**Kick-off: autonomous ride-on floor scrubber**

Our dealers sell to cleaning contractors in supermarkets, schools and stations. At night these customers want the open floor scrubbed and dried without a driver. By day someone rides the same machine. Toilets and corners are done with our small upright scrubber, which must travel along.

**Work**
- Scrub at least 550 mm wide. Carry at least 50 L of clean water and take back at least 40 L of dirty.
- Carry a 100 kg driver. Reach 1.5 m/s ridden and 1 m/s driverless.
- Climb 10% ramps, fully loaded, when not scrubbing.
- Run 1.4 h at 1.5 kW average, on the packs dealers already stock: 25.2 V, 14 Ah, 110 x 182 x 147 mm, 2.7 kg.
- Carry the small scrubber: 430 mm wide, 1,150 mm high, 20 kg when full. One person gets it on and off without lifting it.

**Buildings**
- Pass a door with 850 mm clear width and turn round in a 1.8 m aisle.
- Fit lifts and vans: at most 1.7 m long, 1.7 m high and 250 kg without driver and water.
- Floors are wet, with detergent, and uneven at joints and drains.

**Safety**
- EN 60335-2-72 and IEC 63327, with safety functions to PL d. Driverless, it must stop for people and before a stair edge.

**Care**
- Cleaners remove brushes, squeegee and packs without tools.

**Business**
- 150 machines a year. Manufacturing cost at most €15,000, tooling at most €150,000 in all.
- We are a sheet-metal and assembly shop with two welders. We have no stamping presses, and no tool may need more than three years' sales to pay back.

# The design

**A machine that carries another machine**

The small scrubber settles the layout. It is 430 mm wide in a machine that must pass an 850 mm door, and it has to roll on and off. I stand it upright at the tail, on the chassis floor at 284 mm, so its handle ends near 1,430 mm. A hoop over it carries the warning lamp, up to 1,530 mm.

It gets down by a folding ramp at 27°. Pushing 20 kg up that slope takes 20 × 9.81 × sin 27° = 89 N, which one person can manage. A powered lift would cost a drive and a guard. A flatter ramp would be longer, and this one must fold and slide into a flat cassette under the dock. Above it a sill of bent sheet keeps the wheels in the dock. A plain upturned lip would do so too, but the wheels would have to be lifted over its 20 mm. So the sill is a low roof, 14 mm high and 27° steep on both sides, and the wheels roll over it. Its rear slope ends 5 mm before the ramp and just under the ramp's plane, so that no edge stops them on the way up.

The water goes around the dock. Stacking the two tanks would raise the driver and the centre of gravity. Instead the clean tank is a U, open to the rear, and the dirty tank stands low between its arms. The arms leave 5 mm on each side of the small scrubber. The front of the U also holds pumps and electronics, under the hinged seat lid.

For 1.4 h at 1.5 kW I need 2,100 Wh. A pack holds 25.2 × 14 = 353 Wh, so it takes six. They sit in a drawer between the rear wheels and lift out by their handles.

**One front wheel for two drivers**

A 1.8 m aisle asks for a turn almost on the spot. Two driven rear wheels would do it, but they need two geared motors and take the drawer's room. I choose one driven and steered front wheel, 935 mm ahead of the free rear wheels, with ±93° of lock. At 90° the machine turns about the middle of its rear axle.

A tricycle can tip, so two outrigger wheels hang 20 mm above the floor. They land after about 5° of lean.

Loaded, the machine weighs 208 + 100 + 58 + 8 = 374 kg. A 10% ramp with 2% rolling resistance takes 374 × 9.81 × 0.12 = 440 N, or 51 N m at the 230 mm wheel. The bought hub drive gives 35 N m continuously and 55 N m at peak, so ramps must be short. At 127 rpm it runs 1.53 m/s.

For steering I allow 1.8 kN on the front wheel. Turning its 72 mm tyre on the spot takes about 0.7 × 1,800 × 0.072/√8 = 32 N m. The steering motor gives 8 N m. Gears of 50:30 and a chain of 40:12 make that 44 N m before losses, and I rate it at 40. Steering by wire would save the shafts up to the handwheel, but a rider would then depend on electronics. So the handwheel drives the same chain through a universal joint. Two hands at 200 N each put 62 N m on the handwheel, and the joint, bent by 28°, raises that to at most 71 N m at the 12-tooth sprocket. At its 18.4 mm radius the chain pulls less than 4 kN, or about 5 kN if the steering motor's peak adds its 21 N m, against a strength of 8.9 kN.

The fork is 70 x 8 mm flat bar. Scrubbing sideways, the tyre pushes with 1.26 kN at the floor. The worst place is the crown beside the 48 mm kingpin. Half of 1,260 N × 240 mm is 151 N m at the steering axis and about 97 N m at the kingpin's edge; the wheel's load adds 900 N × 27 mm = 24 N m. That makes 121,000/747 = 162 MPa, against a yield of 235. This covers a single push; the weld round the kingpin is loaded from both sides in turn, so its fatigue life has still to be worked out, and the crown made thicker if it falls short. The same push puts at most 9 kN on each of the two 30206 taper bearings, which carry over 40 kN.

**Brushes and blades that follow the floor**

Two 304 mm brushes side by side scrub 610 mm. One large disc would need the same width in length too, between front wheel and squeegee. The deck hangs on a parallelogram and presses with its own weight, estimated at 23 kg, so it is steel and needs no pressure control. At friction 0.4 and a mean radius of 113 mm each brush takes about 5 N m; its motor gives 11.

A self-locking actuator lifts the deck with a 70 mm crank against 321 mm arms: 23 × 9.81 × 321/70 = 1.03 kN, of 2.5 kN available. The crank's slot is 14 mm longer than its pin needs, which lets the lowered deck float about 64 mm and follow wear.

The squeegee is 690 mm wide, 40 mm beyond the brushes at each end. It swings ±17° behind the steering, floats 36 mm on trailing arms and rolls ±3°. A rigid mounting would lift a blade off the floor at the first drain. Its slots are open to the rear, so it pulls off if it catches.

**People and stair edges**

A safety lidar looks out through a slot 70 to 116 mm above the floor, and three sensors watch for drops. The front one sees the floor 550 mm ahead of the drive wheel's axis. If the hub's brake matches the motor's peak of 55 N m, it slows the driverless machine of 274 kg with 478 N, or 1.7 m/s². From 1 m/s that takes 0.29 m, plus 0.1 m for a response of 0.1 s. Ridden down a 10% ramp, the brake has only 478 − 374 × 9.81 × 0.08 = 184 N to spare and needs over 2 m from 1.5 m/s, and one wet wheel may slide. The rear wheels must get spring brakes too; whether these fit into the 42 mm between battery box and wheel webs, beside the drain hose, is to be checked.

A safety controller cuts the drives' torque and sets the brakes. For stop buttons and floor sensors it also opens the main contactor.

**Making 150 a year**

The cost limit rules out injection-moulded tanks and pressed frames. Tanks and covers are rotomoulded polyethylene, from eleven moulds. This asks for even walls (6 and 7 mm in the tanks, 3 to 5 mm elsewhere), wide radii and blind bosses for inserts. In the clean tank's arms, four kiss-offs tie the inner walls to the outer ones against bulging. The mouldings' shrinkage scatters, so the pan has screw slots with 6 mm of travel.

The chassis is S235, cut by laser, bent, welded and powder coated, which suits our shop and needs no tools of its own. The squeegee's body and carrier are stainless, because they live in detergent. Only three small covers are injection moulded. Drives, actuators, sensors, wheels and hinges are bought.

The hub motor's cable is clipped to pan and fork, with a loop round the kingpin between them. The handwheel turns about 1.7 times from lock to lock, so its keypad has a slip ring. The suction hose stretches as the squeegee moves. Each plug on the vehicle board fits only its own socket, by its number of poles or its coding. With one type for all, swapped valve and pump leads would give a wrong function, though no short.

Assembly starts with the welded chassis, drawer and ramp. Then come rear wheels, steering, column, electronics, tanks, housing and seat. Drive wheel, deck, squeegee and bumper go on from below and in front. For service the seat lid opens 73°, and a hood on two thumb screws uncovers the branch fuses.

**Does it answer the memo?**

- Scrub width: met, 610 mm. New brushes leave 2 mm between their tips; whether the bristles spread over it is to be tested.
- Water: 58 L clean and 45 L dirty by estimate, to be checked by filling. The dirty tank can end a run before the clean one is empty. That is the price of the dock.
- Driver: seat and footboard are each laid out for 1,000 N, against 981 N at rest; to be tested. Jolts, and creep in the tank roofs under the seat's posts, aren't in that figure and need a sum first.
- Speeds: 1.53 m/s ridden, so met with a new tyre only; 3 mm of wear brings it to 1.49 m/s. Driverless it is held to 1 m/s.
- 10% ramp: missed. It takes nearly all of the drive's peak torque, so only short ramps are possible. On the way down the rear brakes are lacking. Grip in the wet is uncertain both ways and to be tested. At the limit of 250 kg it takes (250 + 100 + 58 + 8) × 9.81 × 0.12 × 0.115 = 56 N m. With 15% in reserve, the hub drive must give 65 N m for five minutes, or 300 m of ramp at 1 m/s, and 130 rpm on the level for worn tyres; it may need a larger controller.
- Run time: 6 × 353/1,500 = 1.41 h with new packs. There is no reserve for ageing; to be tested. Packs that have lost 1% miss the target: does the buyer accept that, or must the whole machine grow by a row of packs, 112 mm, to take eight? It would be 1.64 m long and turn in 1.72 m. A longer drawer alone would hit the squeegee or the open ramp.
- Small scrubber: met on paper. On the ramp and the sill's rear slope 89 N moves it. On the way out its 72 mm wheels climb the sill's 3 mm front edge with 20 × 9.81 × 14.4/33 = 86 N, and the slope behind it with 20 × 9.81 × tan 27° = 100 N if one pulls level. On a 10% ramp the scrubber pulls back with only 20 N, so the sill holds it. To be tried with a full one.
- Door: met, 744 mm over the squeegee's rollers.
- Aisle: met, about 1,610 mm (1,234 mm to the bumper's tip and 379 mm to the drain hose's cap).
- Length and height: met, both about 1,530 mm with the small scrubber aboard.
- Mass: 208 kg as a first estimate by group, and perhaps 226 kg as drawn; to be weighed. At 226 kg the 10% ramp takes 53 of the drive's 55 N m. The rear brakes, the stronger hub drive and any further packs must stay within the 24 kg left.
- Uneven floors: deck and squeegee float as above; drying over joints is to be tested. Against water and detergent, the hub drive, brush motors, lidar, sonars and both actuators have no sealing class yet; it must be specified before they are ordered.
- People: the lidar watches only a low plane; its fields and the stopping distance are to be tested. For whoever leans in above it, the nose's depth camera stops the driverless machine too, through computer and safety controller, as soon as anything is nearer than the way it needs to stop. At 1 m/s, with 0.3 s allowed for picture and computer and then the response of 0.1 s, that is 0.3 + 0.1 + 0.29 = 0.69 m ahead of the bumper. It isn't a safety sensor, so if the assessment asks for PL d there, a rated one must take its place. Behind the machine only plain sonars watch, and nothing looks for drops, so driverless reversing must be locked out or get rated sensors; neither is in the model yet.
- Stair edge: 0.39 m against 0.55 m on paper, on the level; to be tested on wet floor. Missed down a 10% ramp, where 478 − 274 × 9.81 × 0.08 = 263 N makes it 0.62 m; the rear brakes must make up for that.
- Standards and PL d: to be assessed.
- Care without tools: met for brushes, squeegee and packs. The rear packs must come out first, because the front ones stop 2 mm under the ramp's cassette. New blades need a hex key.
- Cost and tooling: not costed. Rotomoulding, laser-cut steel, bought drives and one shared steering chain serve them. Before release, quotes must settle both limits, and whether each mould pays back within three years' sales, 450 machines.

To be done next, as the model that follows has none of these changes yet:

1. Size the rear brakes and choose the hub drive. The release waits for these.
2. Assess whether a rated sensor must replace the camera, and lock out driverless reversing or give it rated sensors. The release waits for both.
3. Ask the buyer about the packs. The release waits for the answer, as eight packs lengthen the whole machine.
4. Work out the fatigue life of the fork's weld and the jolts and creep under the seat, and get the quotes for cost and tooling. The release waits for these too.

design.py (build123d, millimetres) builds the pieces and their assembly, and ends with product, the parts list, where each made piece names the folder of its shop programs. Its other words: bodies: what moves as one, the first standing still; joins: how the copies of a body hold; joints: a tree, each at 0 in the pose drawn; stops: copies that meet at the end of a range; loops: pins that close a linkage; couples: gears, screws, belts and cables; rolls: how it runs on the floor; springs: their two ends; cables: drawn only; order: each copy with the way it comes from, and how far; show: about six seconds of the product at work; along: threaded on before the wire is fixed; bends: pressed aside as the other moves; carries: the load of its use; yearly: how many are made in a year; spec: the ratings, loads, sizes and flows of such a product; drives: what moves each axis; tools: tool points with their payload. Part 1 of 7:

FILE: design.py
import math
from collections import namedtuple
from functools import cache

from build123d import *

# The origin lies on the floor under the rear axle; x points to the tail, y to the driver's right.

# ---------------------------------------------------------------- sizes: body
BODY_HALF = 300
FLOOR, PLATE = 284, 4  # top of the chassis pan, and its thickness
PAN_LOW = FLOOR - PLATE
AXLE_Z = 125
BOX_HALF = 216  # battery box, over its walls

TANK_TOP, TANK_WALL, TANK_CORNER, TANK_EDGE = 701, 6, 105, 9
TANK_ROWS = [(FLOOR, -636, 294), (345, -660, BODY_HALF), (385, -668, BODY_HALF), (TANK_TOP, -650, 289)]  # z, front, half width
TANK_REAR = 185
WELL_FRONT, WELL_HALF = -535, (224, 216)  # at foot and top; it takes the scrubber's deck of 430
SCOOP_LOW, SCOOP_REAR, SCOOP_HALF, SCOOP_LEAN = 450, 45, 291, 1.2
BADGE, BADGE_AT = (322, 116), (-226, 546)
KISS_X, KISS_Z, KISS_D, KISS_ROUND, KISS_FLOOR = (-270, -50), 460, (16, 24), 2, 9  # the kiss-offs: diameter at floor and neck, round of the tip, and both walls fused
SUMP_FRONT, SUMP_REAR, SUMP_HALF, SUMP_TOP, SUMP_WALL = -385, -4, 214, 698, 7  # recovery tank
SUMP_RIB, SUMP_RIB_DEEP, SUMP_RIB_X = (34, 13), (40, 12), -120  # against the vacuum: half width at mouth and floor; depth at foot and top
TOP_GROOVE, FLOOR_GROOVE = (-205, 12, 34), (-352, -80, 72, 12, 30)  # x, half width, depth; front, rear, y, half width, depth
SUCTION_AT, SUCTION_CHANNEL, INLET_Z = (-270, 184), (52, 46, 62), 656  # the suction hose rises in a channel: half width at mouth and floor, depth
PIPE, SPIGOT_LONG, SUMP_TAPER = 38, 33, 4

HOOP_KNEE, HOOP_TOP, HOOP_HALF, HOOP_WIDE, HOOP_BAR, HOOP_BEND = 482, 1506, 300, 36, 32, 112
HOOP_FRONT, HOOP_REAR, HOOP_LEAN, HOOP_RAKE, HOOP_GAP = 124, (185, 171), 4, 0.7, 2
SHELL_WALL = 4

LID_LOW, LID_TOP, LID_REAR = 707, 757, -234
LID_ROWS = [(LID_LOW, -650, 286, 95), (LID_LOW + 18, -650, 286, 95), (LID_TOP, -632, 258, 80)]  # z, front, half width, corner
HOUSING_TOP, HOUSING_REAR, HOUSING_RAKE, HOUSING_STEP, HOUSING_EDGE, WING = 1122, 181, 2, 15, 20, 32
HOUSING_FRONT, HOUSING_CORNER = (-229, -138), 36  # at foot and top
DOCK_BACK, DOCK_TOP, NOTCH_BACK, NOTCH_HALF = 45, 1050, 116, 46
RECESS, RECESS_BACK = (-48, 88, 840), -200  # filler recess: front, rear, top
CAN_POCKET, CAN_BACK, CAN_TOP = (-104, 10, 776), 75, 1126  # front, rear, floor
BACK_RECESS = (130, 85, 260, 12)  # behind the seat: half width, its floor from and to so far up the front, depth
AIR_HOLES, AIR_ROWS = (11, 20, 9), (105, 123, 141, 204, 222, 240)  # diameter, pitch, count; cooling air for the blower's motor comes in low and leaves high

SEAM_CENTRE, SEAM_RADIUS = (2234, 250), 3300
FLANGE_THICK = 23
FLANGE_SHAPE = ((180, FLOOR), (169, 680), (126, 1020))  # half width and height at foot, waist and head
RAKE, RIM_CENTRE, TOWER_TOP = 28, (-872, 1034), 78  # the handwheel's lean, its middle, and how far below that the column ends
TOWER_BACK = [("arc", -879, 640), (-838, FLOOR)]
TOWER_PLAN = [(-1100, 117), (-820, 66)]
TOWER_EDGE = 30
NOSE_AXIS = 300  # the nose is bowed about an upright axis at this x
NOSE_FRONT = [(-1216, 170), (-1196, 560), (-1116, 890), (-1034, 1060)]
NOSE_SHAPE, NOSE_EDGE = ((190, 211), (183, 680), (142, 1030)), 40

FOOT_TOP, FOOT_FRONT, FOOT_REAR, FOOT_BREAK, FOOT_SLOPE, FOOT_NOTCH = 348, -1034, -610, -830, 6, 312
FOOT_HEEL = [(FLOOR - 5, -640, 306), (FOOT_TOP + 12, -674, 312)]
FOOT_SCREW_X, FOOT_SCREW_Y = (-741, -899), 274
LONG_PILLARS, SHORT_PILLAR, PILLAR_LONG = [(-765, 185), (-750, 62)], (-885, 160), (60, 52)  # under the tread
FENDER, ARCH = (-186, 181, 128), 133  # front, rear, lower edge; radius of the wheel arch


# ---------------------------------------------------------------- sizes: chassis
RAIL_HALF, RAIL_X, RAIL_LOW = 298, (-909, -189), 192
PAN_HALF, PAN_FRONT, PAN_REAR, PAN_NOTCH = 286, -1062, 181, (138, 156)
SLOT_X, SLOT_Z, SLOT_WIDE = -642, (165, 244), 15
RAIL_BOLTS, ANCHOR_BOLTS = [(-873, 238), (-756, 208)], [(-596, 233), (-475, 231)]
APRON = [(-990, 256), (-1038, 212), (-1060, 146)]
CROSS_X, CROSS_LOW, CROSS_THICK, CROSS_WINDOW = (-805, -705), 196, 5, (86, 130, 248, 272)  # the window for cables: y and z
BEAM_X, BEAM_Y, BEAM_LOW, BEAM_THICK = (-1005, -694), 72, (236, 216), 6  # lower edge: beside the fork, and behind it
BOX_X, BOX_LOW = (-165, 198), 42
LONGERON_FRONT, AXLE_PAD = -470, (75, 56, 156, 8)  # the pad: half length, lower and upper edge, thickness
CASSETTE_X, CASSETTE_HALF, CASSETTE_FLOOR = (-240, 206), 150, 240
OUTRIGGER, OUTRIGGER_D, OUTRIGGER_THICK = (-838, 63), 86, 5
BUMPER = [(-745, RAIL_HALF), (-918, RAIL_HALF), (-1080, 205), (-1232, 68)]
BUMPER_Z, BUMPER_BOLTS, LIDAR_SLOT = (78, 190), [(-790, 134), (-893, 134)], (70, 116)
LIDAR_X, SHELF_Z, SLOT_START, GUARD_FOOT = -1180, 58, 25, 50
SHELF_REAR, SHELF_HALF = -1075, 92
ROOF_Z, HANGER_Y, HANGER_X, HANGER_JAWS, HANGER_THICK = 132, 52, (-1145, -1090), (80, 166), 5  # the hangers' spine, and the tops of their jaws
BUMPER_WINDOW, FRONT_WINDOW = (62, 128, 94, 160), (14, 137, 160)  # along the flat and z; half width and z
FLOOR_SENSOR, SENSOR_DIP, SENSOR_HOLES = (30, 28, 32), 30, [(18, -21), (18, 21)]  # depth, width, height; how far its beam dips
MOULD_PLAY, TRIM_PLAY = 6, 3  # the slots in the pan, and in what is screwed onto a moulding, take up so much of the scatter in its shrinkage
TANK_SCREWS, SUMP_SCREWS, FENDER_SCREWS = ((-530, -250), 258), ((-352, -190), 178), ((-165, -105, 105), 258)  # x and y
CORNER_ROLLER, SIDE_ROLLER = (-951, 268), (-849, 335, 156)
ULTRASONIC_X, ULTRASONIC_Y, ULTRASONIC_Z = (-151, 149), 262, 237
FENDER_LEAD = (232, 262)

# ---------------------------------------------------------------- sizes: wheels and steering
WHEEL_D, WHEEL_Y, DISC_D = 250, (234, 298), 204
BEARING_Y, AXLE_END = (238, 272), 286.5  # two 6205 bearings, 25 x 52 x 15
STEER_X, DRIVE_D, HUB_HALF, FORK_TOP, FORK_THICK = -935, 230, 46, 244, 8
FORK_WIDE, FORK_LOW, FORK_BEND, FORK_SLOT, SHIM = 70, 82, 12, 15, 1  # the slot is open, for the hub's cable gland
FORK_HALF, GLAND_Y, FORK_CLIP_Z = HUB_HALF + SHIM, -66, (158, 182)
STEER_LOCK, LOCK_Y, FINGER_REACH, FINGER_HALF = 93, 65, 68, 6
TAPER_Z, TAPER_WIDE = (264, 305), 17.25  # two 30206 bearings, 30 x 62 x 17.25
SEAT_TOP = TAPER_Z[1] + TAPER_WIDE
CHAIN_Z, CHAIN_PITCH, SPROCKET_TEETH, CHAIN_CENTRES = 337, 9.525, (40, 12), 94  # ISO 606 chain 06B, 48 links, 8.9 kN
CHAIN_WIDE, CHAIN_HIGH, CHAIN_ROLLER, TOOTH_WIDE = 13.5, 8.2, 6.35, 5.3  # 06B
SHOE_AT, SHOE_RADIUS, TENSIONER_END = (-1007, 49), 20, 77.5  # the tensioner takes up the chain's slack
HUB_TOP, KINGPIN_TOP, ENCODER_Z = 346, 386, 360
SHAFT_X, SHAFT_D, SHAFT_LOW = STEER_X - CHAIN_CENTRES, 15, 317
MODULE, GEAR_TEETH, GEAR_Z, GEAR_WIDE = 1.5, (50, 30), 581, 10
MOTOR_X, MOTOR_SHELF = SHAFT_X + MODULE * sum(GEAR_TEETH) / 2, 570
PINION_KEY = (4, 20, 3.5, 7.8)  # DIN 6885: width, length, and the floors in shaft and hub from the axis
BLOCK_HIGH, BLOCK_BOLT, BLOCK_Z, BLOCK_DOWN = 22, 31.5, (356, 660), (150, 265)  # KP002 pillow blocks
POST_HALF, POST_LOW, POST_WAIST, SLIP_RING_DOWN = 68, 347, 240, 118
YOKE_SEAT, HUB_DOWN, HUB_LONG = 20, 73, 30
HUB_KEY = (4, 16, 14, 4.3)  # DIN 6885: width, length, its middle from the foot of the hub, floor from the axis
RIM_RADIUS, RIM_THICK = 156, 33
PEDAL_AT, PEDAL_TRAVEL, PEDAL_TILT = (-955, 200), 15, 22
PEDAL_SCREWS = (-28, 95), (-15, 15)

# ---------------------------------------------------------------- sizes: brush deck
BRUSH_X, BRUSH_Y, BRUSH_D, BRUSH_Z = -606, 153, 304, (42, 80, 98)  # tips, roots, top
DECK_Z, DECK_THICK, DECK_RADIUS, GUARD_ARC = 133, 5, 166, (6, 174)
DECK_TOP = DECK_Z + DECK_THICK
GUARD_LOW, SKIRT_Z, STRAP_Z = 100, (62, 122), (106, 121)
SKIRT_SCREWS, STRAP_SLOT = (20, 90, 160), 10  # degrees round the brush
ROCK, LINK_DROP, LINK_Y, LUG_Y, LINK_THICK = (-321, 219), 70, 76.5, 85, 6
DECK_PIVOT = (SLOT_X, SLOT_Z[1])
CRANK_PIN, ANCHOR_PIN, ACTUATOR_Y, DECK_STROKE = (ROCK[0], ROCK[1] - 70), (-598, 174), -254, 16
DECK_FLOAT, EYE_WIDE, SIDE_PLAY = 14, 18, 1.5  # the crank's slot, the actuator's eyes, and the play at each side that welded and bent sheet needs
DECK_HOLES = [(SLOT_X + dx, y) for dx in (-15, 15) for y in (-45, 45)]
EAR_Y, NOZZLE_AT = 287, (-535, 105)
EAR_X, EAR_TOP, EAR_SCREWS, DECK_LUG = (-732, -515), 165, [(-698, 154), (-530, 154)], (20, 8)  # a lug's length and thickness

# ---------------------------------------------------------------- sizes: squeegee
SWING_X, SWING, LIFT, ROD_PIN_DOWN = -430, 17, (-35, 15), 14
TRAIL_PIVOT, TRAIL_LONG, TRAIL_RISE, DROOP = (-455, 92), 105, 56, 10  # the parallelogram; it floats from DROOP under level to DROOP over it
HEAD_X, HEAD_Z, HEAD_HALF, TRAIL_Y = (-467, -414, -408, -379), (80, 150, 168), 18, 19.8  # front, rear at the foot, above it and at the nose; foot, under the nose, top
SPRING_X, STOP_ROD, BRIDGE_X = -392, 70, (-411, -375)
KNUCKLE_LONG, KNUCKLE_ENDS, ROLL_Z, ROLL, STOP_PIN_UP, ROLL_COLLAR = 32, (62, 152), 104, 3, 38, 3
BLADE_HALF, BLADE_LOW, BAND_LOW, BAND_THICK, SQUEEGEE_Z = 345, 18, 38, 4, 76
REAR_ARC, FRONT_ARC = (-806, 548), (-1079, 767)  # centre and radius of the faces that the blades lie on
BLADE_SCREWS = (-322, -95, 95, 322)
PORT_X, KNOB_AT, GUIDE_ROLLER, CASTOR_AT = -285, (-297, 125), (-373, 322), (-212, 45)  # the castors stand so close together that their knobs swing clear of the battery's leads
CARRIER_Z, CARRIER_THICK, END_PLAY, POST_TOP, GUIDE_Z = SQUEEGEE_Z + 4, 5, 0.3, 324, (188, 345)

# ---------------------------------------------------------------- sizes: ramp, drawer and dock
RAMP_PIVOT, RAMP_SLOPE, RAMP_TRAVEL = (180, 261), 27, 385
RAMP_FACE, RAMP_THICK, RAMP_FOLD = 17, 2.5, 368  # measured from the pivot, square to the ramp and along it
UPPER_HALF, LOWER_HALF, KNUCKLES, KNUCKLE_PITCH = 133, 117, 9, 24
RAMP_ROLLERS, RAMP_ROLLER_D, CURL_RADIUS = (330, 458, 588), 19, 2.6
CATCH_X, CATCH_HOLES, DRAWER_MAGNET = -143, [(0, -8), (0, 8)], (120, 68)
DRAWER_FACE, DRAWER_HALF, DRAWER_Z, GRIP = 220, 212, (50, 215), (132, 28, 94)
TRAY_FRONT, TRAY_HALF, TRAY_FLOOR, SLIDE_Z, SLIDE_X, SLIDE_STAGE = -152, 199, 58, 182, (-150, 196), 175
PACK, PACK_X, PACK_Y = (110, 182, 147), (-91, 21, 133), 101
CONTACT_X, CONTACT_HALF, CONTACT_HIGH, PACK_PLUG = (-146, 176), 32, 50, (40, 12, 12, 22)  # a pack's plug: length, width, height and y
BAR, BAR_Y, NOSE, NOSE_ENTRY, PLUG_Z = (3, 14), 9, (40, 22), 16, 90  # the copper bars' section, and the nose of the drawer's connector
LATCH_X, LATCH_BOLT, LATCH_LIFT, KEEPER_SCREWS = 208, (6, 20), 5.5, [(182, -22), (182, 22)]
GRIP_DEEP, GRIP_LIP, PADDLE_HALF, PADDLE_Z = 29, 6, 45, 110  # the fingers hook up behind the lip, under the latch's paddle
STEM_X, HANDLE_Z, MOP_WHEEL = 156, 1406, (88, 80, 36)
MOP_WIDE, MOP_BRUSH_D, MOP_FITTINGS = 430, 185, [(250, 76, 945), (246, 70, 725)]  # as it is sold; the ends of its hose
CLEAN_TANK_ROWS = [(632, 279, 50), (710, 290, 56), (843, 297, 59), (1004, 287, 55), (1121, 269, 47), (1214, 250, 41), (1290, 232, 35)]  # z, rear, half width
DIRTY_TANK_ROWS = [(632, 104, 50), (710, 85, 57), (820, 75, 60), (930, 86, 55), (1040, 118, 38)]  # z, front, half width
CRADLE_Z, CRADLE_SCREW = 1087, (68, 14)
DRAIN_Y, DRAIN_Z, DRAIN_AT, CLIP_Z = -178, 308, (220, -248), 465  # the hose stands behind the tank's left arm, clear of the dock

# ---------------------------------------------------------------- sizes: tanks, seat and fittings
HOOP_SCREW_X, TANK_TIES, HOUSING_TIES, TUNNEL_D = 155, (505, 660), (815, 980), 16
HOOP_HOLE = 8.5  # for M6 flange screws; it takes up the scatter in the hoop's shrinkage
TIE_Y, TIE_X, TIE_WIDE = 250, (-262, -205, -170), 30  # the housing's ties: the screw into the tank, and two into the housing
FILLER_AT, FILLER_TOP = (20, -248), 768
NECK_TOP = FILLER_TOP - 3  # the float valve hangs on its rim
CAN_CAP_AT, DETERGENT_HOLE = (-52, 125), (-52, 48)
CAN_STUD, CAN_GROOVE = (-47, 150), (12, 10)  # a stud in the pocket stands in a groove under the can: half width, depth
HATCH_AT, HATCH, BLOWER_AT, FULL_AT = (-295, 0), (108, 230, 24), (-98, -45), (-110, 630)  # the hatch takes an arm: length, width, corner; y and z of the level switch
HINGE_AT, HINGE_Y, LID_OPEN = (-652, 704), 120, 73
SEAT_RAIL_Y, SEAT_BOLT_X, LID_WALL = 145, (-570, -366), 5
SEAT_POST_D, SEAT_POST_FLOOR, SEAT_LEAD = 24, 6, (-434, 0)
LID_LEAD, LEAD_CLIP_X, LEAD_CLIP_Y = (-630, -60), -598, (115, 70)  # the seat switch's lead leaves the lid beside the hinge's axis
SEAT_ROWS = [  # from the front edge to the top of the back: (x, z) on the cushion, (x, z) on the pan, half width
    ((-652, 816), (-648, 792), 150), ((-641, 838), (-636, 780), 190), ((-610, 847), (-603, 774), 207), ((-540, 847), (-525, 772), 214),
    ((-478, 851), (-430, 772), 215), ((-432, 866), (-335, 774), 215), ((-402, 892), (-280, 812), 213), ((-378, 934), (-266, 892), 206),
    ((-346, 997), (-250, 975), 194), ((-314, 1064), (-238, 1043), 172), ((-288, 1097), (-227, 1082), 140), ((-258, 1111), (-229, 1102), 92)]
STOPS = [(14, -1, 1060), (60, 1, 1060)]  # x, side, z
LAMP_Z, LAMP_LONG, LAMP_SCREW = 897, 246, 108
COLUMN_STOP, KEY_AT, SOUNDER_AT, VENT_AT = (-965, 714), (-966, 829), (-970, 592), (-940, 896)
NOSE_SCREWS, BEZEL_Z, BEZEL_REAR, CAMERA_FRONT = [(753, 138), (372, 148)], (654, 706), -1112, -1176
PANEL_X, PANEL_HALF, PANEL_TOP, PANEL_THICK = -525, 200, 689, 5
PLUGS = {  # on the vehicle board
    "supply": (-52, 36), "controls": (58, 14), "CAN": (-34, 36), "button": (-16, 36), "empty": (0, 36), "full": (13, 36), "left sonars": (30, 36), "right sonars": (50, 36),
    "deck": (-52, -36), "squeegee": (-32, -36), "valve": (-14, -36), "refill": (2, -36), "dosing": (18, -36), "lamps": (34, -36), "sounder": (50, -36)}
BOARD, BOARD_AT, BOARD_HOLES = (150, 90), (120, 576), (69, 39)
UNITS = {  # y, z, length, width, height and number of sockets; all but the fuse holder are on the panel, with the fuses in the top row
    "Contactor": (-149, 654, 94, 44, 55, 4), "Distributor": (-26, 654, 140, 44, 40, 5), "Fuse box": (122, 654, 148, 44, 28, 7),
    "Computer": (-118, 576, 160, 100, 45, 7), "Precharge": (3, 600, 72, 44, 28, 2), "Converter": (3, 548, 72, 44, 28, 2),
    "Traction controller": (-112, 474, 140, 90, 44, 6), "Safety relay": (116, 489, 168, 60, 36, 13), "Motor controller": (-112, 379, 140, 90, 44, 6),
    "Fuse holder": (-100, 200, 88, 30, 30, 3)}
SOCKET_ROW, ROW_PITCH = 7, 26
PANEL_UNITS = [name for name in UNITS if name != "Fuse holder"]
HOOD_X, HOOD_LOW, HOOD_HALF, HOOD_THICK = (-521, -415), 656, 200, 2.5
VALVE_AT, REFILL_PUMP_AT, DOSING_PUMP_AT, TAP_AT = (-440, -92), (-440, 120), (-440, 182), (-440, 312)
PUMPS = {"Solenoid valve": (40, 84), "Refill pump": (56, 150), "Dosing pump": (44, 104)}  # diameter and height
TAP_SPREAD = (-38, 0, 36)  # drain, feed and refill
WELL_GROMMETS, GROMMET_HOLE, HOSE_GROMMET_HOLE = [(-489, -48), (-489, 5), (-489, 58), (-472, -138)], 36, 50
LOOM_LEAD, DATA_LEAD, SENSOR_LEAD, SMALL_GROMMET_HOLE = (-1022, -36), (-1040, -54), (-1040, 54), 17  # too narrow for a finger
WATER_LEAD, HUB_LEAD, CABLE_GROMMET_HOLE = (-424, -152), (-437, -57), 22
STRAINER_AT, STRAINER_BARB, STRAINER_HOLES = (-262, -183), (13, 25), [(-28, 0), (28, 0)]  # under the pan; its barbs' distance from the middle and from the pan
CABLE_CLIP_Z, HUB_CLIP_X, HUB_LANE, DRAIN_CLIP_X, DRAIN_CLIP_Z = 175, (-755, -885), -120, (-128, -85, 95), 78
AFT_CLIP_X, AFT_LANE, TUBE_LANE = (-342, -240), -181, 176  # on the recovery tank, clear of the seat's posts
CLIPS, CLIP_FOOT = {"Cable clip": 12, "Large cable clip": 14}, 2.5
FLAT_CLIPS = {"Lead clip": (4.4, 4.2), "Tube clip": (6.4, 6.2), "Bundle clip": (26, 7.2), "Drain clip": (13.4, 13.2)}  # width and height inside
JUNCTION, JUNCTION_SOCKETS = (38, 508), 6  # y and z on the post


# ---------------------------------------------------------------- features that many pieces share

CUT, KEEP = Mode.SUBTRACT, Mode.INTERSECT
UP, DOWN, LEFT, RIGHT, AHEAD, BACK = (0, 0, 1), (0, 0, -1), (0, -1, 0), (0, 1, 0), (-1, 0, 0), (1, 0, 0)
SIDES = (-1, 1)


def sin(degrees):
    return math.sin(math.radians(degrees))


def cos(degrees):
    return math.cos(math.radians(degrees))


def tan(degrees):
    return math.tan(math.radians(degrees))


def spot(point, way=UP):
    """A place whose z axis points along way."""
    way = Vector(way).normalized()
    across = Vector(0, 1, 0) if abs(way.X) > 0.9 else Vector(1, 0, 0)
    return Plane(origin=Vector(point), x_dir=across - way * across.dot(way), z_dir=way).location


def ring(count, radius, start=0):
    return [(radius * cos(start + 360 * k / count), radius * sin(start + 360 * k / count)) for k in range(count)]


def grid(xs, ys):
    return [(x, y) for x in xs for y in ys]


def outline(points):
    """A flat face through corners (u, v) or rounded corners (u, v, radius); ("arc", u, v) lies on an arc between its neighbours."""
    corners = [(k, p) for k, p in enumerate(points) if p[0] != "arc"]
    edges = []
    for (k, a), (_, b) in zip(corners, corners[1:] + corners[:1]):
        via = points[(k + 1) % len(points)]
        edges.append(Edge.make_three_point_arc(a[:2], via[1:], b[:2]) if via[0] == "arc" else Edge.make_line(a[:2], b[:2]))
    face = Face(Wire(edges))
    for _, p in corners:
        if len(p) > 2 and p[2]:
            face = face.fillet_2d(p[2], [face.vertices().sort_by_distance((*p[:2], 0))[0]])
    return face if face.normal_at().Z > 0 else -face


def shrunk(points, by):
    """The face of an outline, drawn in all round."""
    face = outline(points)
    return Face(face.outer_wire().offset_2d(-by, kind=Kind.INTERSECTION)) if by else face


def both_ways(half):
    """The corners of an outline that is symmetric about v = 0, from those of one half."""
    other = [(p[0], p[1], -p[2]) if p[0] == "arc" else (p[0], -p[1], *p[2:]) for p in reversed(half)]
    return [*half, *other]


def upright(half):
    """The corners of an outline that is symmetric about u = 0, from those of one half."""
    other = [(p[0], -p[1], p[2]) if p[0] == "arc" else (-p[0], *p[1:]) for p in reversed(half)]
    return [*half, *other]


def oblong(u0, u1, v0, v1, radius=0):
    return [(u0, v0, radius), (u1, v0, radius), (u1, v1, radius), (u0, v1, radius)]


def prism(points, axis, start, end):
    """An outline drawn along an axis: (y, z) along "x", (x, z) along "y", (x, y) along "z"."""
    face = points if isinstance(points, Face) else outline(points)
    plane = {"x": Plane.YZ.offset(start), "y": Plane.XZ.offset(-start), "z": Plane.XY.offset(start)}[axis]
    return Solid.extrude(plane.from_local_coords(face), Vector({"x": BACK, "y": RIGHT, "z": UP}[axis]) * (end - start))


def pad(points, axis, start, end, mode=Mode.ADD):
    add(prism(points, axis, start, end), mode=mode)


def block(x0, x1, y0, y1, z0, z1, radius=0, mode=Mode.ADD):
    pad(oblong(x0, x1, y0, y1, radius), "z", z0, z1, mode)


def rod(point, way, diameter, length, mode=Mode.ADD):
    add(Solid.make_cylinder(diameter / 2, length, Plane(spot(point, way))), mode=mode)


def bits(places, diameter, depth, before=0):
    return [Solid.make_cylinder(diameter / 2, depth + before, Plane(place * Pos(0, 0, -depth))) for place in places]


def drill(places, diameter, depth, before=0):
    """Holes that go depth deep into the work, against the z axis of each place."""
    add(bits(places, diameter, depth, before), mode=CUT)


def pierce(points, diameter, z0, z1):
    drill([Pos(x, y, z1) for x, y in points], diameter, z1 - z0)


def revolved(profile):
    """A profile of (radius, z) corners, revolved about the z axis."""
    return Solid.revolve(Plane.XZ.from_local_coords(outline(profile)), 360, Axis.Z)


def spun(profile, place=Location(), mode=Mode.ADD):
    add(revolved(profile).moved(place), mode=mode)


def stepped(steps, start=0, bore=0, edge=0.5):
    """The profile of a shaft from steps (diameter, up to z), with both ends chamfered."""
    points, z = [], start
    for diameter, to in steps:
        points += [(diameter / 2, z), (diameter / 2, to)]
        z = to
    (r0, _), (r1, _) = points[0], points[-1]
    if edge:
        points = [(r0 - edge, start), (r0, start + edge), *points[1:-1], (r1, z - edge), (r1 - edge, z)]
    return [(bore / 2, start), *points, (bore / 2, z)]


def barbed(hole, wall, length):
    """The corners of a shank that snaps through a hole in a wall."""
    r, under = hole / 2, -wall - 0.2
    return [(r, 0), (r, under), (r + 0.35, under), (r - 0.5, under - 3), (r - 0.5, -length)]


def strip(path, thickness, radius):
    """The section of bent sheet: path is one face of it, the metal lies to the left, radius is inside each bend."""
    points = [Vector(*p) for p in path]
    ways = [(b - a).normalized() for a, b in zip(points, points[1:])]
    near, far = [], []
    for k, p in enumerate(points):
        a, b = ways[max(k - 1, 0)], ways[min(k, len(ways) - 1)]
        q = p + Vector(-a.Y - b.Y, a.X + b.X) * (thickness / (1 + a.dot(b)))
        turn = a.cross(b).Z
        bent = abs(turn) > 1e-6
        near.append((p.X, p.Y, bent * (radius + thickness * (turn > 0))))
        far.append((q.X, q.Y, bent * (radius + thickness * (turn < 0))))
    return near + far[::-1]


def sector(inner, outer, start, end, centre=(0, 0)):
    """The corners of a piece of a ring between two angles."""
    def at(radius, angle):
        return centre[0] + radius * cos(angle), centre[1] + radius * sin(angle)
    middle = (start + end) / 2
    return [at(outer, start), ("arc", *at(outer, middle)), at(outer, end), at(inner, end), ("arc", *at(inner, middle)), at(inner, start)]


def link_outline(a, b, radius, end_radius=None):
    """The corners of a bar with round ends about the points a and b."""
    a, b, r0, r1 = Vector(*a), Vector(*b), radius, end_radius or radius
    way = (b - a).normalized()
    side, slope = Vector(-way.Y, way.X), (r0 - r1) / (b - a).length
    out = [way * slope + side * (s * math.sqrt(1 - slope ** 2)) for s in SIDES]
    p = [a + out[0] * r0, b + out[0] * r1, b + way * r1, b + out[1] * r1, a + out[1] * r0, a - way * r0]
    return [("arc", q.X, q.Y) if k % 3 == 2 else (q.X, q.Y) for k, q in enumerate(p)]


def creases(shape, least=20):
    """The edges at which the faces of a shape meet at more than that angle."""
    faces = {}
    for face in shape.faces():
        for edge in face.edges():
            faces.setdefault(edge, []).append(face)
    return ShapeList(e for e, f in faces.items() if len(f) == 2 and e.length > 0.01 and f[0].normal_at(e @ 0.5).get_angle(f[1].normal_at(e @ 0.5)) > least)


def rounded(solid, radius, which=lambda centre: True):
    """The solid with its creases rounded; which picks them by their middle."""
    return solid.fillet(radius, [e for e in creases(solid) if which(e @ 0.5)])


def tiers(rows):
    """A solid through level outlines: rows of (z, corners)."""
    return Solid.make_loft([outline(points).outer_wire().moved(Pos(0, 0, z)) for z, points in rows], ruled=True)


def plan(front, rear, half, front_radius=0, rear_radius=0):
    return both_ways([(front, half, front_radius), (rear, half, rear_radius)])


def inside(skin, wall):
    """The room in a rotomoulded skin."""
    return skin.offset_3d(None, -wall, kind=Kind.INTERSECTION)


def flipped(solid):
    return solid.mirror(Plane.XZ)


# ---------------------------------------------------------------- skins of the mouldings

def leg_outer(z):
    """Half the hoop's width at that height."""
    return HOOP_HALF - (z - HOOP_KNEE) * tan(HOOP_LEAN)


def leg_inner(z):
    return leg_outer(z) - HOOP_WIDE


def leg_front(z):
    return HOOP_FRONT - (z - HOOP_KNEE) * tan(HOOP_RAKE)


def leg_room(wall=0):
    """The room of the hoop's right leg, with a gap in front of it and under it."""
    low, high, gap = 340, 1200, HOOP_GAP + wall
    knee = HOOP_KNEE - 0.41 * gap
    side = [(leg_front(high) - gap, high), (HOOP_FRONT - gap, knee, 14 + wall), (HOOP_FRONT + 100 - gap, knee - 100), (260, high)]
    room = prism(side, "y", 150, 400) & prism([(420, low), (420, high), (leg_inner(high) - wall, high), (leg_inner(low) - wall, low)], "x", 0, 300)
    return rounded(room.solid(), 6 + wall, lambda c: c.Y < 300 and c.Z < high - 1 and c.X < 200)


@cache
def tank_blank(wall=0):
    with BuildPart() as skin:
        add(tiers([(z + wall * ((z == FLOOR) - (z == TANK_TOP)), plan(front + wall - 0.3 * wall * (z == FLOOR), TANK_REAR - wall, half - wall + 0.1 * wall * (z == FLOOR), TANK_CORNER - wall, 14 - wall)) for z, front, half in TANK_ROWS]))
        add(tiers([(z, plan(front - wall, 300, half + wall, 25 + wall)) for z, front, half in ((FLOOR - 5, WELL_FRONT - 4, WELL_HALF[0]), (TANK_TOP + 5, WELL_FRONT, WELL_HALF[1]))]), mode=CUT)
        add([leg_room(wall), flipped(leg_room(wall))], mode=CUT)
        fillet(creases(skin.part, 30), TANK_EDGE - wall)
    return skin.part.solid()


def tank_side(z):
    """Half the tank's width in its scooped side."""
    return SCOOP_HALF - (z - SCOOP_LOW) * tan(SCOOP_LEAN)


def side_face(x, z, depth=0):
    """A place on the right side of the tank."""
    return spot((x, tank_side(z), z), (0, cos(SCOOP_LEAN), sin(SCOOP_LEAN))) * Pos(0, 0, -depth)


def badge_face(side, depth=0):
    """A place on the upright land of a side plate, which strips from the mould."""
    return spot((BADGE_AT[0], side * (tank_side(BADGE_AT[1] + BADGE[1] / 2) - depth), BADGE_AT[1]), (0, side, 0))


def side_hollows(depth):
    """The scoop and the recess for the side plate."""
    def dish(place, corners, deep, run):
        x0, x1, y0, y1, r = corners
        grown = depth * math.tan(math.atan2(deep, run) / 2)
        return tiers([(z, oblong(x0 - out, x1 + out, y0 - out, y1 + out, r + out)) for z, out in ((0, grown), (deep, grown + run))]).moved(place)
    scoop = dish(side_face(0, SCOOP_LOW, depth), (-800, SCOOP_REAR, -400, 0, 45), 12, 54)
    recess = dish(badge_face(1, depth), (-BADGE[0] / 2 - 1, BADGE[0] / 2 + 1, -BADGE[1] / 2 - 1, BADGE[1] / 2 + 1, 17), 4, 8)
    return [scoop, recess, flipped(scoop), flipped(recess)]


def tie_tunnels(wall):
    """Funnels from the dock through the tank's arms; the floor of each lies on a leg of the hoop, and takes its screw."""
    r, tunnels = TUNNEL_D / 2 + wall, []
    for z in TANK_TIES:
        floor, mouth = TANK_WALL - 1.2 * wall, leg_inner(z) - well_half(z) + 2
        neck = mouth - 7 - wall * tan(22.5)
        tunnels += [revolved([(0, floor), (r, floor), (r, neck), (r + mouth - neck, mouth), (0, mouth)]).moved(place) for place in on_leg(z)]
    return tunnels


def kiss_offs(wall):
    """Cones from the well that fuse with the outer walls, so that the water doesn't bulge the tank's arms."""
    outer, (r0, r1) = tank_side(KISS_Z), [d / 2 + 0.95 * wall for d in KISS_D]  # a deep core takes a little less powder
    floor, mouth = KISS_FLOOR - wall, outer - well_half(KISS_Z) + 2
    neck = mouth - 9 - wall * tan(22.5)
    cone = revolved([(0, floor), (r0, floor, KISS_ROUND), (r1, neck), (r1 + mouth - neck, mouth), (0, mouth)])
    return [cone.moved(place) for place in sideways(grid(KISS_X, (KISS_Z,)), outer, way=-1)]


@cache
def solution_tank_skin():
    return tank_blank().cut(*side_hollows(0)[::2]).cut(*side_hollows(0)[1::2], *tie_tunnels(0), *kiss_offs(0)).solid()


def solution_tank_room():
    return tank_blank(TANK_WALL).cut(*side_hollows(TANK_WALL)[::2]).cut(*side_hollows(TANK_WALL)[1::2], *tie_tunnels(TANK_WALL), *kiss_offs(TANK_WALL)).solid()


def sump_plan(taper, deep):
    """The recovery tank's outline, with ribs sunk into its walls and the channel for the suction hose."""
    front, rear, half, r = SUMP_FRONT + taper, SUMP_REAR - taper, SUMP_HALF - taper, 18
    def notch(mouth, floor, depth):
        return [(-mouth, 0), (-floor, depth), (floor, depth), (mouth, 0)]
    rib, channel = notch(*SUMP_RIB, deep), notch(*SUCTION_CHANNEL)
    right = [(x + u, half - v, r) for x, shape in ((SUCTION_AT[0], channel), (SUMP_RIB_X, rib)) for u, v in shape]
    left = [(x - u, v - half, r) for x in (SUMP_RIB_X, SUCTION_AT[0]) for u, v in rib]
    return [*[(front + v, u, r) for u, v in rib], (front, half, 30), *right, (rear, half, r), *[(rear - v, -u, r) for u, v in rib], (rear, -half, r), *left, (front, -half, 30)]


def sump_grooves(wall):
    """They divide top and floor into panels that bear the vacuum."""
    x, half, deep = TOP_GROOVE
    half, low = half + wall, SUMP_TOP - deep - wall
    top = prism([(x - half - 1, SUMP_TOP + 2), (x - half + 1, low, 9 + wall), (x + half - 1, low, 9 + wall), (x + half + 1, SUMP_TOP + 2)], "y", -SUMP_HALF - 5, SUMP_HALF + 5)
    front, rear, y, half, deep = FLOOR_GROOVE
    floor = tiers([(z, oblong(front - out, rear + out, -half - out, half + out, 10 + out)) for z, out in ((FLOOR - 2, wall + 1), (FLOOR + deep + wall, wall - 1))])
    floor = rounded(floor, 6 + wall, lambda c: c.Z > FLOOR + deep - 1)
    return [top, *[floor.moved(Pos(0, s * y, 0)) for s in SIDES]]


@cache
def recovery_tank_skin(wall=0):
    rows = zip((FLOOR + wall, SUMP_TOP - wall), (SUMP_TAPER, 0), SUMP_RIB_DEEP)
    with BuildPart() as skin:
        add(Solid.make_loft([shrunk(sump_plan(taper, deep), wall).outer_wire().moved(Pos(0, 0, z)) for z, taper, deep in rows], ruled=True))
        fillet(creases(skin.part), 12 - wall)
        add(sump_grooves(wall), mode=CUT)
        rod((SUMP_REAR - 26, DRAIN_Y, DRAIN_Z), BACK, PIPE - 2 * wall, 26 + SPIGOT_LONG - wall)
    return skin.part.solid()


def housing_side(z):
    """Half the rear housing's width above its skirt."""
    return leg_inner(z) + HOUSING_STEP


def housing_rear(z):
    return HOUSING_REAR - (z - LID_LOW) * tan(HOUSING_RAKE)


def arch(x0, x1, top, radius):
    return [(x0, LID_LOW - 30), (x1, LID_LOW - 30), (x1, top, radius), (x0, top, radius)]


def housing_pockets(wall):
    """The dock, the filler recess and the pocket for the can."""
    def dock_plan(z):
        return both_ways([(DOCK_BACK - wall, 100 + 0.4 * wall, 20 + wall), (135 - 0.4 * wall, leg_inner(z) - WING + wall, 30 + wall), (260, leg_inner(z) - WING + wall)])
    dock = rounded(tiers([(z, dock_plan(z)) for z in (LID_LOW - 30, DOCK_TOP + wall)]), 18 + wall, lambda c: c.Z > DOCK_TOP - 1 and c.X < 255)
    filler = rounded(prism(shrunk(arch(*RECESS, 34), -wall), "y", -330, RECESS_BACK + wall), 8 + wall, lambda c: c.Y > RECESS_BACK - 1 and c.Z > LID_LOW)
    x0, x1, low = CAN_POCKET
    can = prism(shrunk([(x0, 1200), (x0, low, 24), (x1, low, 24), (x1, 1200)], -wall), "y", CAN_BACK - 2 - wall, 330)
    return dock, filler, rounded(can, 10 + wall, lambda c: c.Y < CAN_BACK and c.Z < 1190)


HOUSING_LEAN = math.degrees(math.atan2(HOUSING_FRONT[1] - HOUSING_FRONT[0], HOUSING_TOP - LID_LOW))


def housing_front(depth=0):
    """A place at the foot of the housing's front; x runs across it and y down it."""
    return spot((HOUSING_FRONT[0], 0, LID_LOW), (-cos(HOUSING_LEAN), 0, sin(HOUSING_LEAN))) * Pos(0, 0, -depth)


def air_holes():
    _, pitch, count = AIR_HOLES
    return [housing_front(BACK_RECESS[3]) * Pos((k - (count - 1) / 2) * pitch, -up, 0) for up in AIR_ROWS for k in range(count)]


def back_recess(wall):
    """Its upper end runs out, so that it strips from the mould."""
    half, low, high, deep = BACK_RECESS
    steep, flat, rise = wall * tan(22.5), wall * tan(5.5), deep + wall + 1
    rows = [(z, oblong(-half - steep - z, half + steep + z, -high - flat - z / tan(11), steep + z - low, 16 + steep + z)) for z in (0, rise)]
    return tiers(rows).moved(housing_front(deep + wall))


@cache
def housing_skin(wall=0):
    skirt = LID_ROWS[0][2]
    with BuildPart() as skin:
        pad(shrunk(upright([(skirt, LID_LOW), (skirt, LID_LOW + 18, 22), (housing_side(LID_TOP), LID_TOP, 25), (housing_side(HOUSING_TOP), HOUSING_TOP, HOUSING_CORNER)]), wall), "x", -300, 250)
        pad(shrunk([(HOUSING_FRONT[0], LID_LOW), (HOUSING_REAR, LID_LOW), (housing_rear(HOUSING_TOP), HOUSING_TOP), (HOUSING_FRONT[1], HOUSING_TOP)], wall), "y", -300, 300, KEEP)
        fillet([e for e in creases(skin.part) if (e @ 0.5).Z > LID_LOW + 5 and (e @ 0.5).X < -120], HOUSING_EDGE - wall)
        add([leg_room(wall), flipped(leg_room(wall)), *housing_pockets(wall)], mode=CUT)
        pad(plan(NOTCH_BACK - wall, 250, NOTCH_HALF + wall, 14 + wall), "z", DOCK_TOP - 30, 1200, CUT)
        fillet(creases(skin.part), 6.5 - wall)
        add(back_recess(wall), mode=CUT)
    return skin.part.solid()


@cache
def lid_skin():
    with BuildPart() as skin:
        add(tiers([(z, plan(front, LID_REAR, half, corner)) for z, front, half, corner in LID_ROWS]))
        fillet(creases(skin.part), 7)
    return skin.part.solid()


@cache
def hoop_skin():
    low = HOOP_KNEE - 90
    under = HOOP_TOP - HOOP_BAR
    with BuildPart() as skin:
        half = [(leg_outer(low), low), (leg_inner(low), low), (leg_inner(under), under, HOOP_BEND - HOOP_WIDE)]
        pad([*upright(half), (-leg_outer(HOOP_TOP), HOOP_TOP, HOOP_BEND), (leg_outer(HOOP_TOP), HOOP_TOP, HOOP_BEND)], "x", 80, 200)
        toe = HOOP_KNEE - (HOOP_REAR[0] - HOOP_FRONT)
        pad([(HOOP_FRONT, HOOP_KNEE, 12), (HOOP_REAR[0], toe, 9), (HOOP_REAR[1], 1520), (leg_front(1520), 1520)], "y", -350, 350, KEEP)
        fillet(creases(skin.part), 7)
    return skin.part.solid()


def seam(shift, low=170, high=1060):
    """The arc on which column and nose meet, moved back by shift: its foot, middle and head."""
    return [(seam_x(low) + shift, low), ("arc", seam_x(600) + shift, 600), (seam_x(high) + shift, high)]


def seam_x(z):
    return SEAM_CENTRE[0] - math.sqrt(SEAM_RADIUS ** 2 - (z - SEAM_CENTRE[1]) ** 2)


def raked(down, back=0):
    """The point (x, z) that lies so far down the handwheel's axis and so far behind it."""
    return RIM_CENTRE[0] - down * sin(RAKE) + back * cos(RAKE), RIM_CENTRE[1] - down * cos(RAKE) - back * sin(RAKE)


def shield(foot, waist, head, corner, foot_corner):
    """The outline of nose and column flange, seen from the front."""
    return upright([(*foot, foot_corner), ("arc", *waist), (*head, corner)])


@cache
def column_skin(wall=0):
    with BuildPart() as flange:
        pad(shrunk([*seam(0), *seam(FLANGE_THICK)[::-1]], wall), "y", -250, 250)
        pad(shrunk(shield(*FLANGE_SHAPE, 70, 0), wall), "x", -1150, -900, KEEP)
    with BuildPart() as tower:
        pad(shrunk([*seam(10, FLOOR, 1000)[:2], raked(TOWER_TOP, -67), raked(TOWER_TOP, 56) + (32,), *TOWER_BACK], wall), "y", -150, 150)
        pad(shrunk(both_ways(TOWER_PLAN), wall), "z", FLOOR, 1100, KEEP)
        fillet([e for e in creases(tower.part) if (e @ 0.5).Z > FLOOR + 9 and (e @ 0.5).X > seam_x((e @ 0.5).Z) + 20], TOWER_EDGE - wall)
    with BuildPart() as skin:
        add([flange.part, tower.part])
        fillet([e for e in skin.edges(Select.NEW) if (e @ 0.5).Z > FLOOR + 9], 9 + wall)
        fillet(creases(skin.part), 7 - wall)
    return skin.part.solid()


@cache
def nose_skin():
    with BuildPart() as skin:
        foot, belly, brow, crown = [(NOSE_AXIS - x, z) for x, z in NOSE_FRONT]
        spun([foot, ("arc", *belly), (*brow, 300), crown, (300, crown[1]), (300, foot[1])], Pos(NOSE_AXIS, 0, 0))
        pad(shield(*NOSE_SHAPE, 80, 50), "x", -1300, -900, KEEP)
        fillet(creases(skin.part).filter_by(lambda e: (e @ 0.5).X < -910), NOSE_EDGE)
        pad([*seam(0), (-800, 1060), (-800, 170)], "y", -250, 250, CUT)
        fillet(creases(skin.part), 8)
    return skin.part.solid()


def foot_notches():
    return [(x, s * FOOT_SCREW_Y) for x in FOOT_SCREW_X for s in SIDES]


@cache
def footboard_skin():
    with BuildPart() as skin:
        add(tiers([(z, both_ways([(FOOT_FRONT + inset, 195, 20), (-965, half, 90), (-560, half)])) for z, inset, half in ((FLOOR, 0, 296), (FOOT_TOP + 6, 6, 280))]))
        pad([(-1100, 400), (-1100, FOOT_TOP - (FOOT_BREAK + 1100) * tan(FOOT_SLOPE)), (FOOT_BREAK, FOOT_TOP, 150), (-500, FOOT_TOP), (-500, 400)], "y", -320, 320, CUT)
        add(tiers([(z, plan(front, -400, half, TANK_CORNER + 3)) for z, front, half in FOOT_HEEL]), mode=CUT)
        block(FOOT_REAR, -400, -320, 320, 200, 400, mode=CUT)
        pad(both_ways([(-1100, 121), (-836, 73, 40)]), "z", 200, 400, CUT)
        add([rounded(prism(oblong(x - 19, x + 19, *sorted((y * 0.94, y * 1.2)), 10), "z", FOOT_NOTCH, 400), 4, lambda c: c.Z < FOOT_NOTCH + 1) for x, y in foot_notches()], mode=CUT)
        fillet(creases(skin.part), 6)
    return skin.part.solid()


@cache
def fender_skin():
    """The right fender."""
    x0, x1, low = FENDER
    reach = math.sqrt(ARCH ** 2 - (low - AXLE_Z) ** 2)
    with BuildPart() as skin:
        pad([(x0, low, 10), (-reach, low, 10), ("arc", 0, AXLE_Z + ARCH), (reach, low, 10), (x1, low, 10), (x1, PAN_LOW, 8), (x0, PAN_LOW, 8)], "y", BOX_HALF, BODY_HALF)
        fillet(creases(skin.part), 6)
    return skin.part.solid()

@cache
def can_skin():
    x0, x1, low = CAN_POCKET
    with BuildPart() as skin:
        pad([(x0 + 3, CAN_TOP, 12), (x0 + 3, low, 26), (x1 - 3, low, 26), (x1 - 3, CAN_TOP, 12)], "y", CAN_BACK, 280)
        pad([(CAN_BACK, low - 5), (housing_side(low - 5), low - 5), (housing_side(1150), 1150), (CAN_BACK, 1150)], "x", -200, 100, KEEP)
        fillet(creases(skin.part), 10)
        add(rounded(prism(oblong(x0 - 40, x0 + 62, 1018, 1190), "y", 195, 300), 9), mode=CUT)
        y, (half, deep) = CAN_STUD[1], CAN_GROOVE
        pad([(y - half - 2, low - 2), (y + half + 2, low - 2), (y + half, low + deep, 3), (y - half, low + deep, 3)], "x", x0, x1, CUT)
        fillet(creases(skin.part), 6)
    return skin.part.solid()


# ---------------------------------------------------------------- places

HOME = [Location()]
HALF_TURN = Rot(0, 0, 180)
DECK_GEOMETRY = [ROCK, DECK_PIVOT, (ROCK[0], ROCK[1] - LINK_DROP), (DECK_PIVOT[0], DECK_PIVOT[1] - LINK_DROP)]
JOINT_DOWN = (RIM_CENTRE[0] - SHAFT_X) / sin(RAKE)
JOINT_Z = raked(JOINT_DOWN)[1]
TOWER_TAPER = math.degrees(math.atan2(TOWER_PLAN[0][1] - TOWER_PLAN[1][1], TOWER_PLAN[1][0] - TOWER_PLAN[0][0]))
WEB_X = SHAFT_X + BLOCK_HIGH
RAIL_INSIDE = RAIL_HALF - PLATE
RAMP = Pos(RAMP_PIVOT[0], 0, RAMP_PIVOT[1]) * Rot(0, RAMP_SLOPE, 0)
RAMP_TIP = (RAMP_PIVOT[1] + (RAMP_FACE - RAMP_THICK) * cos(RAMP_SLOPE)) / sin(RAMP_SLOPE)  # where it lies on the floor
KNUCKLE_Z = RAMP_FACE - RAMP_THICK - CURL_RADIUS
ROLLER_Z = RAMP_FACE + RAMP_ROLLER_D / 2
PEDAL = Pos(*PEDAL_AT, FOOT_TOP - (FOOT_BREAK - PEDAL_AT[0]) * tan(FOOT_SLOPE)) * Rot(0, -FOOT_SLOPE, 0)
PEDAL_LEAD = (PEDAL_AT[0] + 4, PEDAL_AT[1])
DRIVE = Pos(STEER_X, 0, DRIVE_D / 2)
HOOP_X = (leg_front(HOOP_TOP) + HOOP_REAR[1]) / 2
TOP_LAMP = Pos(HOOP_X, 0, HOOP_TOP) * Rot(0, 0, 90)


def sunk(places, depth):
    return [place * Pos(0, 0, -depth) for place in places]


def opposite(places, depth):
    """The same holes from the far side."""
    return [place * Rot(180, 0, 0) for place in sunk(places, depth)]


def on(places, points, z=0):
    return [place * Pos(u, v, z) for place in places for u, v in points]


def sideways(points, y, sides=SIDES, way=1):
    """Places (x, z) at y on either side, looking out (way 1) or in (way -1)."""
    return [spot((x, s * y, z), (0, s * way, 0)) for s in sides for x, z in points]


def above(points, z):
    return [Pos(x, y, z) for x, y in points]


def below(points, z):
    return [spot((x, y, z), DOWN) for x, y in points]


def paired(point):
    return [(point[0], s * point[1]) for s in SIDES]


def about(centre, points):
    return [(centre[0] + u, centre[1] + v) for u, v in points]


def on_rake(down, back=0):
    x, z = raked(down, back)
    return Pos(x, 0, z) * Rot(0, RAKE, 0)


def on_tower(point, side):
    (x0, y0), taper = TOWER_PLAN[0], tan(TOWER_TAPER)
    return spot((point[0], side * (y0 - (point[0] - x0) * taper), point[1]), (taper, side, 0))


def on_seam(y, z):
    return spot((seam_x(z), y, z), (SEAM_CENTRE[0] - seam_x(z), 0, SEAM_CENTRE[1] - z))


def on_housing(x, side, z):
    return spot((x, side * housing_side(z), z), (0, side * cos(HOOP_LEAN), sin(HOOP_LEAN)))


def on_tail(y, z):
    return spot((housing_rear(z), y, z), (cos(HOUSING_RAKE), 0, sin(HOUSING_RAKE)))


def on_leg(z):
    """Places on the inner faces of the hoop's legs."""
    return [spot((HOOP_SCREW_X, s * leg_inner(z), z), (0, -s * cos(HOOP_LEAN), -sin(HOOP_LEAN))) for s in SIDES]


def well_half(z):
    return WELL_HALF[0] + (WELL_HALF[1] - WELL_HALF[0]) * (z - FLOOR + 5) / (TANK_TOP - FLOOR + 10)


def in_well(x, side, z):
    return spot((x, side * well_half(z), z), (0, -side, (WELL_HALF[1] - WELL_HALF[0]) / (TANK_TOP - FLOOR + 10)))


def on_arc(arc, y, out, z=(BAND_LOW + SQUEEGEE_Z) / 2):
    """A place on a blade's face; out is positive behind the rear blade and negative before the front blade."""
    angle = math.degrees(math.asin(y / arc[1]))
    way = math.copysign(1, out)
    return spot((arc[0] + (arc[1] + out) * cos(angle), (arc[1] + out) * sin(angle), z), (way * cos(angle), way * sin(angle), 0))


def on_panel(y, z):
    return spot((PANEL_X, y, z), BACK)


def junction_sockets():
    return [(u, 36 * k - 36) for k in range(JUNCTION_SOCKETS // 2) for u in (-9, 9)]


def unit_place(name):
    """The main fuse is on the battery box, beside the drawer's connector; the lowest unit on the panel has its sockets uppermost."""
    if name not in PANEL_UNITS:
        return spot((BOX_X[0], *UNITS[name][:2]), AHEAD)
    return on_panel(*UNITS[name][:2]) * Rot(0, 0, 180 * (name == "Motor controller"))


def unit_sockets(name):
    _, _, length, width, _, count = UNITS[name]
    row = min(count, SOCKET_ROW)
    return [((k % row - (row - 1) / 2) * (length - 28) / row, 12 - width / 2 + ROW_PITCH * (k // row)) for k in range(count)]


def unit_holes(name):
    length, width = UNITS[name][2:4]
    return grid((6 - length / 2, length / 2 - 6), (8 - width / 2, width / 2 - 8) if width > 60 else (0,))


def screw_pattern(pattern):
    xs, y = pattern
    return grid(xs, (-y, y))


def clip_place(point, out, foot):
    """A clip's place under its cable: out is square to the wall, and foot points to its screw."""
    return Plane(origin=point, x_dir=foot, z_dir=out).location


def clip_screw(piece):
    """Where a clip's screw is, and the thickness of its foot."""
    return (CLIPS[piece] / 2 + 8, CLIP_FOOT) if piece in CLIPS else (FLAT_CLIPS[piece][0] / 2 + 7, 1)


def bumper_face(k):
    """A frame on the outside of the bumper's k-th flat: x runs forward along it, and y is the height on the right side."""
    (x0, y0), (x1, y1) = BUMPER[k], BUMPER[k + 1]
    way = Vector(x1 - x0, y1 - y0).normalized()
    return Plane(origin=(x0, y0, 0), x_dir=way, z_dir=way.cross(Vector(UP))).location


def behind_window(side):
    """A place on the inside of the bumper, at the sill of its window; x points inward."""
    face = bumper_face(1)
    foot = (face * Pos(sum(BUMPER_WINDOW[:2]) / 2, BUMPER_WINDOW[2], -PLATE)).position
    way = (face * Pos(0, 0, -1)).position - face.position
    return Plane(origin=(foot.X, side * foot.Y, foot.Z), x_dir=(way.X, side * way.Y, 0), z_dir=UP).location


(_, TANK_BELLY_X, _), (_, TANK_BROW_X, _) = TANK_ROWS[2:]
TANK_FRONT_LEAN = (TANK_BROW_X - TANK_BELLY_X) / (TANK_TOP - TANK_ROWS[2][0])
HINGE_LEAF_Z, HINGE_LEAF_X, HINGE_SCREW_Y = 674, -622, (-20, 20)
HINGE_HOLE = 7  # ISO 273 coarse for M6
BRUSHES = [Pos(BRUSH_X, s * BRUSH_Y, 0) * Rot(0, 0, 90 - 90 * s) for s in SIDES]
BRUSH_MOTOR_HOLES, BRUSH_PINS, BRUSH_MAGNETS = ring(4, 45, 45), ring(3, 35), ring(3, 35, 60)
AXLES = sideways([(0, AXLE_Z)], 0)
AXLE_HOLES = ring(4, 28, 45)
LOCK_X = STEER_X - (FINGER_HALF - LOCK_Y * cos(STEER_LOCK)) / sin(STEER_LOCK)
CROSS_PIN_Z, YOKE_PIN = (CHAIN_Z - 12, GEAR_Z + GEAR_WIDE + 6, JOINT_Z - YOKE_SEAT - 12), 12
SEAT_HOLES, FORK_HOLES, MOTOR_HOLES = ring(4, 46, 45), grid((-17, 17), (-10, 10)), ring(4, 20, 45)
BLOWER_SEAT, GASKET_THICK = 11, 6  # over the tank top
GASKET_SEAT = BLOWER_SEAT - 0.7 * GASKET_THICK
GUIDE_HOLES, MOUNT_HOLES, HATCH_HOLES, CAGE_HOLES = ring(4, 31, 45), ring(3, 82, 90), grid((-59, 59), (-80, 0, 80)), ring(3, 45)
LIDAR_HOLES, PUMP_HOLES, KEYPAD_HOLES = grid((-20, 20), (-20, 20)), grid((-38, 38), (0,)), grid((0,), (-42, 42))
BLOCKS = [*[Pos(SHAFT_X, 0, z) for z in BLOCK_Z], *[on_rake(down) for down in BLOCK_DOWN]]
BADGES = [badge_face(s) for s in (1, -1)]
BADGE_HOLES, MAT_STUDS = grid((-144, 144), (-42, 42)), grid((-40, 40), (-46, 46))
